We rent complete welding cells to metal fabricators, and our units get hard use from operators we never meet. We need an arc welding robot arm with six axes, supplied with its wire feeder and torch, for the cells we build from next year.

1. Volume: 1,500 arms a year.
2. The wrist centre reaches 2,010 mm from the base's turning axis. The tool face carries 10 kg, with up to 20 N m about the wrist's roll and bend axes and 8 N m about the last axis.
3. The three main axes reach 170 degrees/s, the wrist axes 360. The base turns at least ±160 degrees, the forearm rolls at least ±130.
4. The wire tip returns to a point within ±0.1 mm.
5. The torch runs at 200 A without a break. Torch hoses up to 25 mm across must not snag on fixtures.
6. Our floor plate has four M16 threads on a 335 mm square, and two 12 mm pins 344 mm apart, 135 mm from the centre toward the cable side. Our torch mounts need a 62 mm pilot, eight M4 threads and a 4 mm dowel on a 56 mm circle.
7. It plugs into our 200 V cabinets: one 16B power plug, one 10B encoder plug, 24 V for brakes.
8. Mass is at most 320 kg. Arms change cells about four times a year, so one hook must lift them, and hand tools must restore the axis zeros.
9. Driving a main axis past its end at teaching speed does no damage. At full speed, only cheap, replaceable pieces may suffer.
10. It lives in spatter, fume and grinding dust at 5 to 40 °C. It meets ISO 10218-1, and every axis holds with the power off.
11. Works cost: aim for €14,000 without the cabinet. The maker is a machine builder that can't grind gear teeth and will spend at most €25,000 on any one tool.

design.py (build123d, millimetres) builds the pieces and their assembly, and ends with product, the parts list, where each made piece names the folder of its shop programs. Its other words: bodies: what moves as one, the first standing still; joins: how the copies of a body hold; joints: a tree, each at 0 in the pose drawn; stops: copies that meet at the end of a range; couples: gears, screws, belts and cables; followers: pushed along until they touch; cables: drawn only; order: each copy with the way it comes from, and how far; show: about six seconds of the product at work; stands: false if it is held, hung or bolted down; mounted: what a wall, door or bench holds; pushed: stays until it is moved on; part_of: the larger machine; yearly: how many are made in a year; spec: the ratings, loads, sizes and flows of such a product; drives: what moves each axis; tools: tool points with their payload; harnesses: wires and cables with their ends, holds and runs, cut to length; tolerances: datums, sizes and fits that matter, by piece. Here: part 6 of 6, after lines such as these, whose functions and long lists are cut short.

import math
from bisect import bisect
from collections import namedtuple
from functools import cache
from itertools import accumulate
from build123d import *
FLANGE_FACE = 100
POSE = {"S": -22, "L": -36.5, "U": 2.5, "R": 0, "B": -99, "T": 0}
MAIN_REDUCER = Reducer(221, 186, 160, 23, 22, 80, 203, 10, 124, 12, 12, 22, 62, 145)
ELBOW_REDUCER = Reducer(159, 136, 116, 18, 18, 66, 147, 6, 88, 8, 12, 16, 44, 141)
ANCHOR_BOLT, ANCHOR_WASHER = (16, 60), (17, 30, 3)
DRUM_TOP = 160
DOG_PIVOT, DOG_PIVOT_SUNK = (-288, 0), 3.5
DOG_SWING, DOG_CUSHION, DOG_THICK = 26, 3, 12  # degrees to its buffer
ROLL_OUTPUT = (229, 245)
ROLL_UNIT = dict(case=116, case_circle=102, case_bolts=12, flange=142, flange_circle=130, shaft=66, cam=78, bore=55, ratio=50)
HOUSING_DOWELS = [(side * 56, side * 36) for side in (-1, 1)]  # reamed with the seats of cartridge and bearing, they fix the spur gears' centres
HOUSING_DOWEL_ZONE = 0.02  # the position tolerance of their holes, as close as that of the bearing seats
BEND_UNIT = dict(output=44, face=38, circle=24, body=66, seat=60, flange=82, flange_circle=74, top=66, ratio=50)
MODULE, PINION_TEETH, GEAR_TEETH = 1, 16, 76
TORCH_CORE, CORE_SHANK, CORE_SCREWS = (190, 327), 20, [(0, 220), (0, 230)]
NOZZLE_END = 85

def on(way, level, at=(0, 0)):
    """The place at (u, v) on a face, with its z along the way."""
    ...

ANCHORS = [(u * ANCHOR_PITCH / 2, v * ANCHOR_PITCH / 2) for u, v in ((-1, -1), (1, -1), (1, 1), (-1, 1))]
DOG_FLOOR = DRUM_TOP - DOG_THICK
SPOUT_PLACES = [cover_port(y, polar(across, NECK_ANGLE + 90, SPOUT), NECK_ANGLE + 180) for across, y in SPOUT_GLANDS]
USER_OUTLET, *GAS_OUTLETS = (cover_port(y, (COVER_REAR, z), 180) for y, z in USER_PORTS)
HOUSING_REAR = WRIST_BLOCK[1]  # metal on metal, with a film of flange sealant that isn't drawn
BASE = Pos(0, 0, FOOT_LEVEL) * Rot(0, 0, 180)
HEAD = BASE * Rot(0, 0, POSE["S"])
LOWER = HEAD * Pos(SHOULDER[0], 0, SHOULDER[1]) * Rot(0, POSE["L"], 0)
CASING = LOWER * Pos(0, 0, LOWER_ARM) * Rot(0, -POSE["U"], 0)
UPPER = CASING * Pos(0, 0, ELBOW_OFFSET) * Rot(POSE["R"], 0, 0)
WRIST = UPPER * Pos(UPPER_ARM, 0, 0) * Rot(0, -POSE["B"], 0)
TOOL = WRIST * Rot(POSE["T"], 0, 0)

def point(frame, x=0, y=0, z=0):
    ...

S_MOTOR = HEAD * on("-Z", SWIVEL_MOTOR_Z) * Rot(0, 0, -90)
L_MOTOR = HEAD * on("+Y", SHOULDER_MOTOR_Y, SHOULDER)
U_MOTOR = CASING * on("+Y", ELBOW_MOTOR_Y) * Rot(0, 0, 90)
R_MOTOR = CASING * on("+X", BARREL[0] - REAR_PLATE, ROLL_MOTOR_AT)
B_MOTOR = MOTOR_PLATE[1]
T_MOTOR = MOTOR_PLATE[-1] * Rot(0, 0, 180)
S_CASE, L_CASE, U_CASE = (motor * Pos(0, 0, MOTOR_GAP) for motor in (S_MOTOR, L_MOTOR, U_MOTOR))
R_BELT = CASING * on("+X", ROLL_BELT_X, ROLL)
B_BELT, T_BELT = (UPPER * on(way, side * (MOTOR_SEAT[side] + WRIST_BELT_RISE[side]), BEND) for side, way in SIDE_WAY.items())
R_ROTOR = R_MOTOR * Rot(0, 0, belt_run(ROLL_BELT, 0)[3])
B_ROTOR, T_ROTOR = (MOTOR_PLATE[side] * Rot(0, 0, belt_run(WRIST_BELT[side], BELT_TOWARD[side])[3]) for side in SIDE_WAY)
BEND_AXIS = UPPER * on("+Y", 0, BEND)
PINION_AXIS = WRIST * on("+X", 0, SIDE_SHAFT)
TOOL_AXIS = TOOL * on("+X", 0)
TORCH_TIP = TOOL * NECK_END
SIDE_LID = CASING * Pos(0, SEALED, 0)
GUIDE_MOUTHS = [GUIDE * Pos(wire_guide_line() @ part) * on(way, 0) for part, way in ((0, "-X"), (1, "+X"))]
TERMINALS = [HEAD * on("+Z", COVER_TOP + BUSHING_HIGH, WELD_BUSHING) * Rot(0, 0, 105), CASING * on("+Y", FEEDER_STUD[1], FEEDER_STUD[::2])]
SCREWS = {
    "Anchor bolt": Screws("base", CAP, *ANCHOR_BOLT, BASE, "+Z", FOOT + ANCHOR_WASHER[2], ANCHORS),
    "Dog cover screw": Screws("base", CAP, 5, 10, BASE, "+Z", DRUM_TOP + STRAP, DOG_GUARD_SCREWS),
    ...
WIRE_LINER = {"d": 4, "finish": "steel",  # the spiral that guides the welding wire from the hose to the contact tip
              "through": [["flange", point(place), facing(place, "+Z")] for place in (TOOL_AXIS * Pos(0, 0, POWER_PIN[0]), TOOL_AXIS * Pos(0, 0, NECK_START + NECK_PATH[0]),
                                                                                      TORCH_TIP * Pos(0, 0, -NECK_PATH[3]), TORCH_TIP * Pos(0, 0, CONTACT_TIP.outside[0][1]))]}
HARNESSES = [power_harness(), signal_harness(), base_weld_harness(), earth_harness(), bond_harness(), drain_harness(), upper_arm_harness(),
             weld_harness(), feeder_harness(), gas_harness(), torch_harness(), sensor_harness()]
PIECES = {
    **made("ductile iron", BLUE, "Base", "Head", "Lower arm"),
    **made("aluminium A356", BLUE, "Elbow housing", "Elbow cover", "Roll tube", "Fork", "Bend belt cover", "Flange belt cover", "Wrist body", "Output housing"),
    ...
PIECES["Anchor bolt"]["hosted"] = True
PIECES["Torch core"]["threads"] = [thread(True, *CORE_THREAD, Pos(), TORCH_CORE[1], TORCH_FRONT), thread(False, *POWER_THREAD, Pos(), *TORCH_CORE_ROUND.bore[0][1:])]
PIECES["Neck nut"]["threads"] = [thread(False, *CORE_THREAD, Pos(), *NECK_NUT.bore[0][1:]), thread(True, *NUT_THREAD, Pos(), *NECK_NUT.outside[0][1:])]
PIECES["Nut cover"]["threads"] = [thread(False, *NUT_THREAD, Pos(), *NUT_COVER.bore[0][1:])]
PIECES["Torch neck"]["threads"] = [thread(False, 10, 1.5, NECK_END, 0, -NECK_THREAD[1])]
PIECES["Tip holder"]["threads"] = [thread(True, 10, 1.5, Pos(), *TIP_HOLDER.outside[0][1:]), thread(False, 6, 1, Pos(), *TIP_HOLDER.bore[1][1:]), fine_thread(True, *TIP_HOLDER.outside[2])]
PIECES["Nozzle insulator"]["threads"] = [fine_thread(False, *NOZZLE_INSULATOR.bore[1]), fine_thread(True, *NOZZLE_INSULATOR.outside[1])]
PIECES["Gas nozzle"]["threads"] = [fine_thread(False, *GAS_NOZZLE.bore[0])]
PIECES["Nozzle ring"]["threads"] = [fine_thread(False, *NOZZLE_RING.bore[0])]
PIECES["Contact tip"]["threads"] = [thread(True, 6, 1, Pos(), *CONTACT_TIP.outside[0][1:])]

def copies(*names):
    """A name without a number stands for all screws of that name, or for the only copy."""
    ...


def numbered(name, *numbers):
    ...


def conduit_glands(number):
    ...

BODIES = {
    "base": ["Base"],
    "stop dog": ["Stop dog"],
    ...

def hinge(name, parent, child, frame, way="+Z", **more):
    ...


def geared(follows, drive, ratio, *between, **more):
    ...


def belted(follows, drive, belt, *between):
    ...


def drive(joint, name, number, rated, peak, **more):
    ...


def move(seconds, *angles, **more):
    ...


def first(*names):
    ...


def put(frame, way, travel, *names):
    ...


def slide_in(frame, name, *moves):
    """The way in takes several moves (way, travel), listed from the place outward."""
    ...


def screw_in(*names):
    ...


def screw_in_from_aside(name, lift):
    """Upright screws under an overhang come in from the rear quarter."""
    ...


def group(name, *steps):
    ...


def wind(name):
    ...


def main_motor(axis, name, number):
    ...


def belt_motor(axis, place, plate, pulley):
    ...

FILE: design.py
def shaft_bearing(number):
    return f"Shaft bearing outer ring-{number}", f"Shaft bearing inner ring-{number}"


ORDER = [
    first("Base"), put(BASE, "+Z", 170, "Glide tape"), put(BASE, "+Z", 170, "Loop trough"), put(BASE, "+Z", 170, "Tie bar-1"), *screw_in("Base tie bar screw"), put(BASE, "-Z", 125, "Drain fitting-1"),
    put(BASE, "+Z", 30, "Dog buffer-1", "Dog buffer-2"), put(BASE, "+Z", 30, "Stop dog"), put(BASE, "+Z", 40, "Dog pivot"), put(BASE, "+Z", 30, "Dog guard"), *screw_in("Dog cover screw"),
    put(BASE, "+Z", 20, *numbered("Anchor washer", 1, 2, 3, 4)), put(BASE, "-X", 60, "Earth stud-2"),
    group("swivel reducer", first("Main reducer case-1", "Main reducer carrier-1"), put(S_CASE, "-Z", 15, "Main O-ring-1")),
    group("head", first("Head"), put(HEAD, "-Z", 70, "@swivel reducer"), put(HEAD, "-Z", 40, "Tie bar-2", "Loop comb"), *screw_in("Swivel case bolt", "Head tie bar screw", "Comb screw")),
    put(BASE, "+Z", 50, "Carrier O-ring-1"), put(BASE, "+Z", 70, "@head"), *screw_in("Swivel carrier bolt", "Swivel grease plug", "Shoulder grease plug"),
    *(slide_in(BASE, copy, ("+Z", ANCHOR_BOLT[1] + 5), ("+Y", 3 * y)) for copy, (_, y) in zip(copies("Anchor bolt"), ANCHORS)),
    main_motor("Swivel", "Main", 1),
    slide_in(HEAD, "@Swivel motor", ("+Z", 32), ("-X", 20), ("+Z", 24), ("-X", 60), ("+Z", 400)),
    *screw_in_from_aside("Swivel motor bolt", 150),
    group("shoulder reducer", first("Main reducer case-2", "Main reducer carrier-2"), put(L_CASE, "-Z", 15, "Main O-ring-2")),
    put(HEAD, "+Y", 200, "@shoulder reducer"), *screw_in("Shoulder case bolt"),
    main_motor("Shoulder", "Main", 2), put(HEAD, "-Y", 200, "@Shoulder motor"), *screw_in("Shoulder motor bolt"),
    group("lower arm", first("Lower arm"), put(LOWER, "-Y", 45, "Carrier O-ring-2", "Carrier O-ring-3"), put(LOWER, "-Y", 35, "Stop pin-1", "Stop pin-2"), put(LOWER, "-Y", 30, "Buffer-1", "Buffer-2")),
    put(LOWER, "+Y", 150, "@lower arm"), *screw_in("Shoulder carrier bolt"),
    group("elbow reducer", first("Elbow reducer case", "Elbow reducer carrier"), put(U_CASE, "-Z", 15, "Elbow O-ring")),
    main_motor("Elbow", "Elbow", 1),
    group("elbow", first("Elbow housing"), put(CASING, "+Y", 120, "@elbow reducer"), *screw_in("Elbow case bolt", "Elbow grease plug"),
          put(CASING, "-Y", 130, "@Elbow motor"), *screw_in("Elbow motor bolt"), put(CASING, "+Y", 35, "Stop pin-3", "Stop pin-4"), put(CASING, "+Y", 30, "Buffer-3", "Buffer-4")),
    put(CASING, "-Y", 100, "@elbow"), *screw_in("Elbow carrier bolt", "Grease outlet plug"),
    put(LOWER, "+Y", 20, "Shoulder cap", "Elbow cap"), *screw_in("Hub cover screw"),
    group("roll tube", first("Roll tube"), put(UPPER, "-X", 50, "Tube bearing outer ring", "Tube bearing inner ring")),
    group("tube", first("Roll circular spline", "Roll flexspline", "Roll wave generator"), put(UPPER, "+X", 130, "Bore liner"), *screw_in("Liner screw"),
          put(UPPER, "+X", 30, "@roll tube"), *screw_in("Roll output bolt"), put(UPPER, "+X", 20, "Fork dowel", "Fork diamond pin")),
    put(CASING, "+X", 20, "Tube shim"), put(CASING, "+X", 170, "@tube"), *screw_in("Roll case bolt"), put(CASING, "+X", 440, "Tube clamp ring"), *screw_in("Tube clamp screw"),
    put(CASING, "+Z", 15, "Datum plug"), put(CASING, "-X", 50, "Roll input pulley"), *screw_in("Roll pulley screw"),
    belt_motor("Roll", R_ROTOR, "Roll motor plate", "Roll motor pulley"), slide_in(CASING, "@Roll motor", ("-X", 35), ("+Z", 200)), wind("Roll belt"), *screw_in("Roll plate screw"),
    put(CASING, "-X", 20, "Roll gland"), put(CASING, "-X", 20, "Roll gasket"), put(CASING, "-X", 20, "Roll belt cover"), *screw_in("Roll cover screw"), put(CASING, "-X", 20, "Liner seal"),
    group("wire guide", first("Wire guide"), put(CASING, "+Z", 20, "Guide bracket"), *(put(place, "+Z", 15, f"Guide grommet-{number}") for number, place in enumerate(GUIDE_MOUTHS, 1))),
    slide_in(CASING, "@wire guide", ("-Z", 2.5), ("-X", 12), ("-Z", 20), ("-X", 210), ("+Z", 200)), *screw_in("Guide screw"), put(UPPER, "+X", 410, "Hose guide"),
    group("fork", first("Fork"), put(UPPER, "-X", 20, "Wire bush")), put(UPPER, "+X", 30, "@fork"), *screw_in("Fork bolt"),
    group("bend unit", first("Bend circular spline", "Bend flexspline", "Bend wave generator"), put(BEND_AXIS, "+X", 10, "Bend key-2")),
    put(WRIST, "+X", 130, "Wrist body"), put(UPPER, "+Y", 60, "@bend unit"), *screw_in("Bend case bolt", "Bend output bolt"),
    put(WRIST, "-Y", 70, "Sealing cap"), put(WRIST, "+X", 25, "Hub seal"),
    group("cartridge", first("Gear cartridge"), put(WRIST, "+X", 15, "Pinion wave washer"), put(WRIST, "+X", 15, *shaft_bearing(3)), put(WRIST, "+X", 55, "Pinion shaft"),
          put(WRIST, "-X", 45, "Pinion spacer"), put(WRIST, "-X", 20, "Mitre shim-2"), put(WRIST, "-X", 20, *shaft_bearing(2)),
          put(WRIST, "-X", 20, "Mitre gear-2"), put(WRIST, "-X", 10, "Mitre washer-2"), *screw_in("Driven mitre screw")),
    put(WRIST, "+X", 70, "@cartridge"), *screw_in("Cartridge screw"),
    group("trunnion", first("Trunnion"), put(WRIST, "+Y", 20, "Mitre seal"), put(WRIST, "-Y", 15, "Mitre wave washer"), put(WRIST, "-Y", 15, "Pulley bearing outer ring", "Pulley bearing inner ring"),
          put(WRIST, "-Y", 35, "Mitre shaft"), put(WRIST, "+Y", 30, "Mitre spacer"), put(WRIST, "+Y", 20, "Mitre shim-1"), put(WRIST, "+Y", 20, *shaft_bearing(1)),
          put(WRIST, "+Y", 20, "Mitre gear-1"), put(WRIST, "+Y", 10, "Mitre washer-1"), *screw_in("Driving mitre screw")),
    put(WRIST, "-Y", 45, "@trunnion"), *screw_in("Trunnion screw"),
    group("pivot", first("Pivot cap"), put(UPPER, "+Y", 15, "Pivot bearing outer ring", "Pivot bearing inner ring")), put(UPPER, "-Y", 30, "@pivot"), *screw_in("Pivot cap screw"),
    group("output", first("Output housing"), put(WRIST, "-X", 25, "Output bearing outer ring", "Output bearing inner ring"), put(WRIST, "-X", 10, "Output clamp ring"), *screw_in("Output clamp screw"),
          put(WRIST, "+X", 20, "Flange seal"), put(WRIST, "+X", 40, "Tool flange"), put(WRIST, "-X", 20, "Flange gear"), *screw_in("Flange gear screw")),
    put(WRIST, "+X", 15, "Housing dowel", "Housing diamond pin"), put(WRIST, "+X", 30, "@output"), *screw_in("Output housing screw", "Gear filler plug", "Gear drain plug", "Mitre filler plug", "Mitre drain plug"),
    belt_motor("Bend", B_ROTOR, "Wrist motor plate-1", "Wrist motor pulley-1"), put(UPPER, "+Y", 130, "@Bend motor"), put(UPPER, "+Y", 20, "Wrist input pulley-1"), wind("Bend belt"),
    belt_motor("Flange", T_ROTOR, "Wrist motor plate-2", "Flange motor pulley"), put(UPPER, "-Y", 150, "@Flange motor"), put(UPPER, "-Y", 20, "Flange input pulley"), wind("Flange belt"),
    *screw_in("Bend input screw", "Mitre shaft screw", "Bend plate screw", "Flange plate screw"),
    put(CASING, "-X", 30, "Feeder bracket"), *screw_in("Feeder bracket screw"), put(CASING, "+Z", 60, "Feeder frame", "Feeder drive"), *screw_in("Feeder screw", "Feeder drive screw"),
    slide_in(CASING, "Hose swivel", ("+X", 15), ("+Z", 150)),
    put(LOWER, "+Y", 60, "Conduit clamp-1", "Conduit clamp-2"), *screw_in("Conduit clamp screw"),
    group("connector plate", first("Connector plate"), put(BASE, "-X", 45, "Main socket", "Encoder socket", "User socket-1", "Gas port-1", "Gas port-2", "Weld socket", "Drain fitting-2"),
          put(BASE, "+X", 40, "Large lock nut-3", "Small lock nut-3", "Earth stud"), put(BASE, "-X", 25, "Earth nut", "Drain plug"), *screw_in("Socket screw")),
    put(BASE, "-X", 10, "Connector gasket"), put(BASE, "-X", 50, "@connector plate"), *screw_in("Connector plate screw"),
    group("battery lid", first("Battery lid"), put(BASE, "+X", 15, *numbered("Standoff", 1, 2, 3, 4)), put(BASE, "+X", 40, "Battery board"), *screw_in("Board screw")),
    put(BASE, "-X", 40, "Battery gasket"), put(BASE, "-X", 50, "@battery lid"), *screw_in("Battery lid screw"),
    put(HEAD, "+Z", 30, "Head gasket"),
    group("head cover", first("Head cover"), put(HEAD, "+Z", 20, *conduit_glands(1), "Cable gland", "Power gland", "Weld bushing", "Cable eye"),
          put(HEAD, "-Z", 35, "Eye nut", *numbered("Large lock nut", 1, 2), *numbered("Small lock nut", 1, 2))),
    put(HEAD, "+Z", 30, "@head cover"), *screw_in_from_aside("Head cover screw", 45), slide_in(HEAD, "Motor guard", ("+Z", 10), ("-X", 450)), *screw_in("Motor guard screw"),
    group("elbow cover", first("Elbow cover"), put(SIDE_LID * SPOUT_PLACES[0], "+Z", 20, *conduit_glands(2)), put(SIDE_LID * USER_OUTLET, "+Z", 20, "User socket-2", "Gas port-3", "Gas port-4")),
    put(CASING, "+Y", 20, "Elbow gasket"), put(CASING, "+Y", 40, "@elbow cover"), *screw_in("Elbow cover screw"),
    *(put(place, "+Z", 30, f"Terminal boot-{number}") for number, place in enumerate(TERMINALS, 1)),
    put(UPPER, "+Y", 20, "Fork gasket-1"), put(UPPER, "-Y", 20, "Fork gasket-2"),
    put(UPPER, "+Y", 20, "Bend belt cover"), put(UPPER, "-Y", 20, "Flange belt cover"), *screw_in("Bend cover screw", "Flange cover screw"),
    put(TOOL, "+X", 15, "Flange dowel"), put(TOOL, "+X", 20, "Torch adapter"), *screw_in("Adapter screw"), put(TOOL, "+X", 20, "Collision sensor"), *screw_in("Sensor screw"),
    group("neck", first("Torch neck"), put(TOOL, "-X", 15, "Neck plug"), put(TOOL_AXIS, "-X", 10, "Neck key"), put(TOOL, "-X", 10, "Neck O-ring"), {"put": copies("Neck sleeve"), "along": "Torch neck-1"}),
    group("power pin", first("Power pin"), put(TOOL, "+X", 10, "Power pin O-ring")),
    group("torch body", first("Torch body"), put(TOOL, "+X", 70, "Torch clamp")),
    group("torch", first("Torch core"), put(TOOL, "-X", 25, "@power pin"), put(TOOL, "-X", 165, "@torch body"), *screw_in("Core set screw"),
          put(TOOL, "+X", 25, "@neck"), *({"put": copies(name), "along": "Neck sleeve-1"} for name in ("Neck nut", "Nut cover")),
          put(TORCH_TIP, "+Z", 20, "Tip holder"), put(TORCH_TIP, "+Z", 20, "Contact tip"), *(put(TORCH_TIP, "+Z", 90, name) for name in ("Nozzle insulator", "Nozzle ring", "Gas nozzle"))),
    put(TOOL, "+X", 20, "@torch"), put(TOOL, "+Y", 20, "Torch stay-1"), put(TOOL, "-Y", 20, "Torch stay-2"), put(TOOL, "-Z", 20, "Torch guard"),
    *screw_in("Torch set screw", "Near stay screw", "Far stay screw", "Pinch screw", "Torch guard screw"),
]

product = {
    "name": "Six-axis hollow-wrist arc welding robot",
    "yearly": 1500,
    "pieces": PIECES,
    "bodies": {name: copies(*members, *(screw for screw, row in SCREWS.items() if row.body == name)) for name, members in BODIES.items()},
    "joins": [[*copies(a, b), how] for a, b, how in (
        *((f"Stop pin-{k}", other, "press") for k in (1, 2, 3, 4) for other in ("Lower arm" if k < 3 else "Elbow housing", f"Buffer-{k}")),
        ("Dog buffer-1", "Base", "press"), ("Dog buffer-2", "Base", "press"), ("Fork dowel-1", "Roll tube", "press"), ("Fork diamond pin", "Roll tube", "press"),
        ("Flange dowel", "Tool flange", "press"), ("Sealing cap", "Wrist body", "press"), ("Flange seal", "Output housing", "press"), ("Wire bush", "Fork", "press"),
        ("Torch clamp", "Torch body", "clamp"), ("Torch neck", "Neck plug", "solder"),  # silver-brazed by flame
        ("Neck key", "Neck plug", "press"), ("Neck sleeve", "Torch neck", "press"), ("Hub seal", "Wrist body", "press"), ("Mitre seal", "Trunnion", "press"), ("Liner seal", "Bore liner", "press"),
        ("Mitre gear-1", "Mitre shaft", "press"), ("Mitre gear-2", "Pinion shaft", "press"), ("Tube bearing inner ring", "Roll tube", "press"), ("Tube bearing outer ring", "Elbow housing", "press"),
        ("Housing dowel-1", "Wrist body", "press"), ("Housing diamond pin", "Wrist body", "press"), ("Datum plug", "Elbow housing", "press"),
        ("Hose guide", "Roll tube", "glue"), ("Wire guide", "Guide bracket", "weld"), ("Guide grommet-1", "Wire guide", "press"), ("Guide grommet-2", "Wire guide", "press"),
        ("Terminal boot-1", "Weld bushing", "press"), ("Terminal boot-2", "Feeder drive", "press"), ("Drain plug", "Drain fitting-2", "press"), ("Glide tape", "Base", "glue"))],
    "joints": [
        hinge("S", "base", "head", HEAD * Pos(0, 0, DRUM_TOP)),
        hinge("L", "head", "lower arm", LOWER, "+Y"),
        hinge("U", "lower arm", "elbow", CASING, "-Y"),
        hinge("R", "elbow", "upper arm", UPPER * Pos(ROLL_OUTPUT[0], 0, 0), "+X"),
        hinge("B", "upper arm", "wrist", WRIST, "-Y"),
        hinge("T", "wrist", "flange", TOOL * Pos(FLANGE_FACE, 0, 0), "+X"),
        hinge("swivel rotor", "head", "swivel rotor", S_MOTOR),
        hinge("shoulder rotor", "head", "shoulder rotor", L_MOTOR),
        hinge("elbow rotor", "elbow", "elbow rotor", U_MOTOR),
        hinge("roll input", "elbow", "roll input", R_BELT),
        hinge("roll rotor", "elbow", "roll rotor", R_MOTOR),
        hinge("bend input", "upper arm", "bend input", B_BELT),
        hinge("bend rotor", "upper arm", "bend rotor", B_MOTOR),
        hinge("pinion shaft", "wrist", "pinion shaft", PINION_AXIS),
        hinge("mitre shaft", "wrist", "mitre shaft", T_BELT),
        hinge("flange rotor", "upper arm", "flange rotor", T_MOTOR),
        hinge("stop dog", "base", "stop dog", BASE * on("+Z", DOG_FLOOR, DOG_PIVOT), range=[-DOG_SWING, DOG_SWING]),
    ],
    "stops": [{"joint": "stop dog", "at": side * DOG_SWING, "between": ["Stop dog-1", f"Dog buffer-{number}"]} for side, number in ((1, 1), (-1, 2))],
    "followers": [{"joint": "stop dog", "between": ["Stop dog-1", "Head-1"], "pushed": True}],
    "couples": [
        geared("swivel rotor", "S", MAIN_REDUCER.ratio, "Main input gear-1", "Main reducer carrier-1", unit=True),
        geared("shoulder rotor", "L", MAIN_REDUCER.ratio, "Main input gear-2", "Main reducer carrier-2", unit=True),
        geared("elbow rotor", "U", ELBOW_REDUCER.ratio, "Elbow input gear", "Elbow reducer carrier", unit=True),
        geared("roll input", "R", -ROLL_UNIT["ratio"], "Roll wave generator", "Roll flexspline", unit=True),
        belted("roll rotor", "roll input", "Roll belt", "Roll motor pulley", "Roll input pulley"),
        geared("bend input", "B", BEND_UNIT["ratio"], "Bend wave generator", "Bend flexspline", unit=True),
        belted("bend rotor", "bend input", "Bend belt", "Wrist motor pulley-1", "Wrist input pulley-1"),
        geared("pinion shaft", "T", -GEAR_TEETH / PINION_TEETH, "Pinion shaft", "Flange gear"),
        geared("mitre shaft", "pinion shaft", -1, "Mitre gear-1", "Mitre gear-2"),
        # This belt passes axis B, so its motor also turns as the wrist bends
        belted("flange rotor", "mitre shaft", "Flange belt", "Flange motor pulley", "Flange input pulley"),
    ],
    "drives": [drive("S", "Main", 1, 1150, 3000), drive("L", "Main", 2, 1150, 3000), drive("U", "Elbow", 1, 380, 1020),
               drive("R", "Roll", 1, 36, 108), drive("B", "Bend", 1, 25, 56), drive("T", "Flange", 1, 12, 20, **{"with": "B"})],  # the amplifiers limit each peak to what the gearing bears
    "tools": [{"on": "Tool flange-1", "at": point(TOOL, FLANGE_FACE), "payload_kg": 10}],
    "tolerances": {name: {"features": [{"at": [HOUSING_REAR + into, *at], "size": "H7", "position": HOUSING_DOWEL_ZONE} for at in HOUSING_DOWELS]}
                   for name, into in (("Wrist body", -3), ("Output housing", 3))},
    "harnesses": HARNESSES,
    "cables": [WIRE_LINER],
    "order": ORDER,
    "show": [move(1.6, -50, 28, -8, 25, -35, -40), move(2, 10, 28, -8, -25, -35, 40, steady=True), move(1, 30, 0, 15, 80, 20, 210), move(1.4, *POSE.values())],
    "stands": False,
    "mounted": copies("Base"),
    "part_of": "welding cell",  # whose floor plate takes the anchor bolts
    "spec": {"grams": 286000, "volts": 200,
             "flows": [{"of": "argon", "bar": 0.1, "in": point(TOOL, TORCH_CORE[0] + 3), "out": point(TORCH_TIP, 0, 0, NOZZLE_END - 1.5), "bore": 2}]},
}
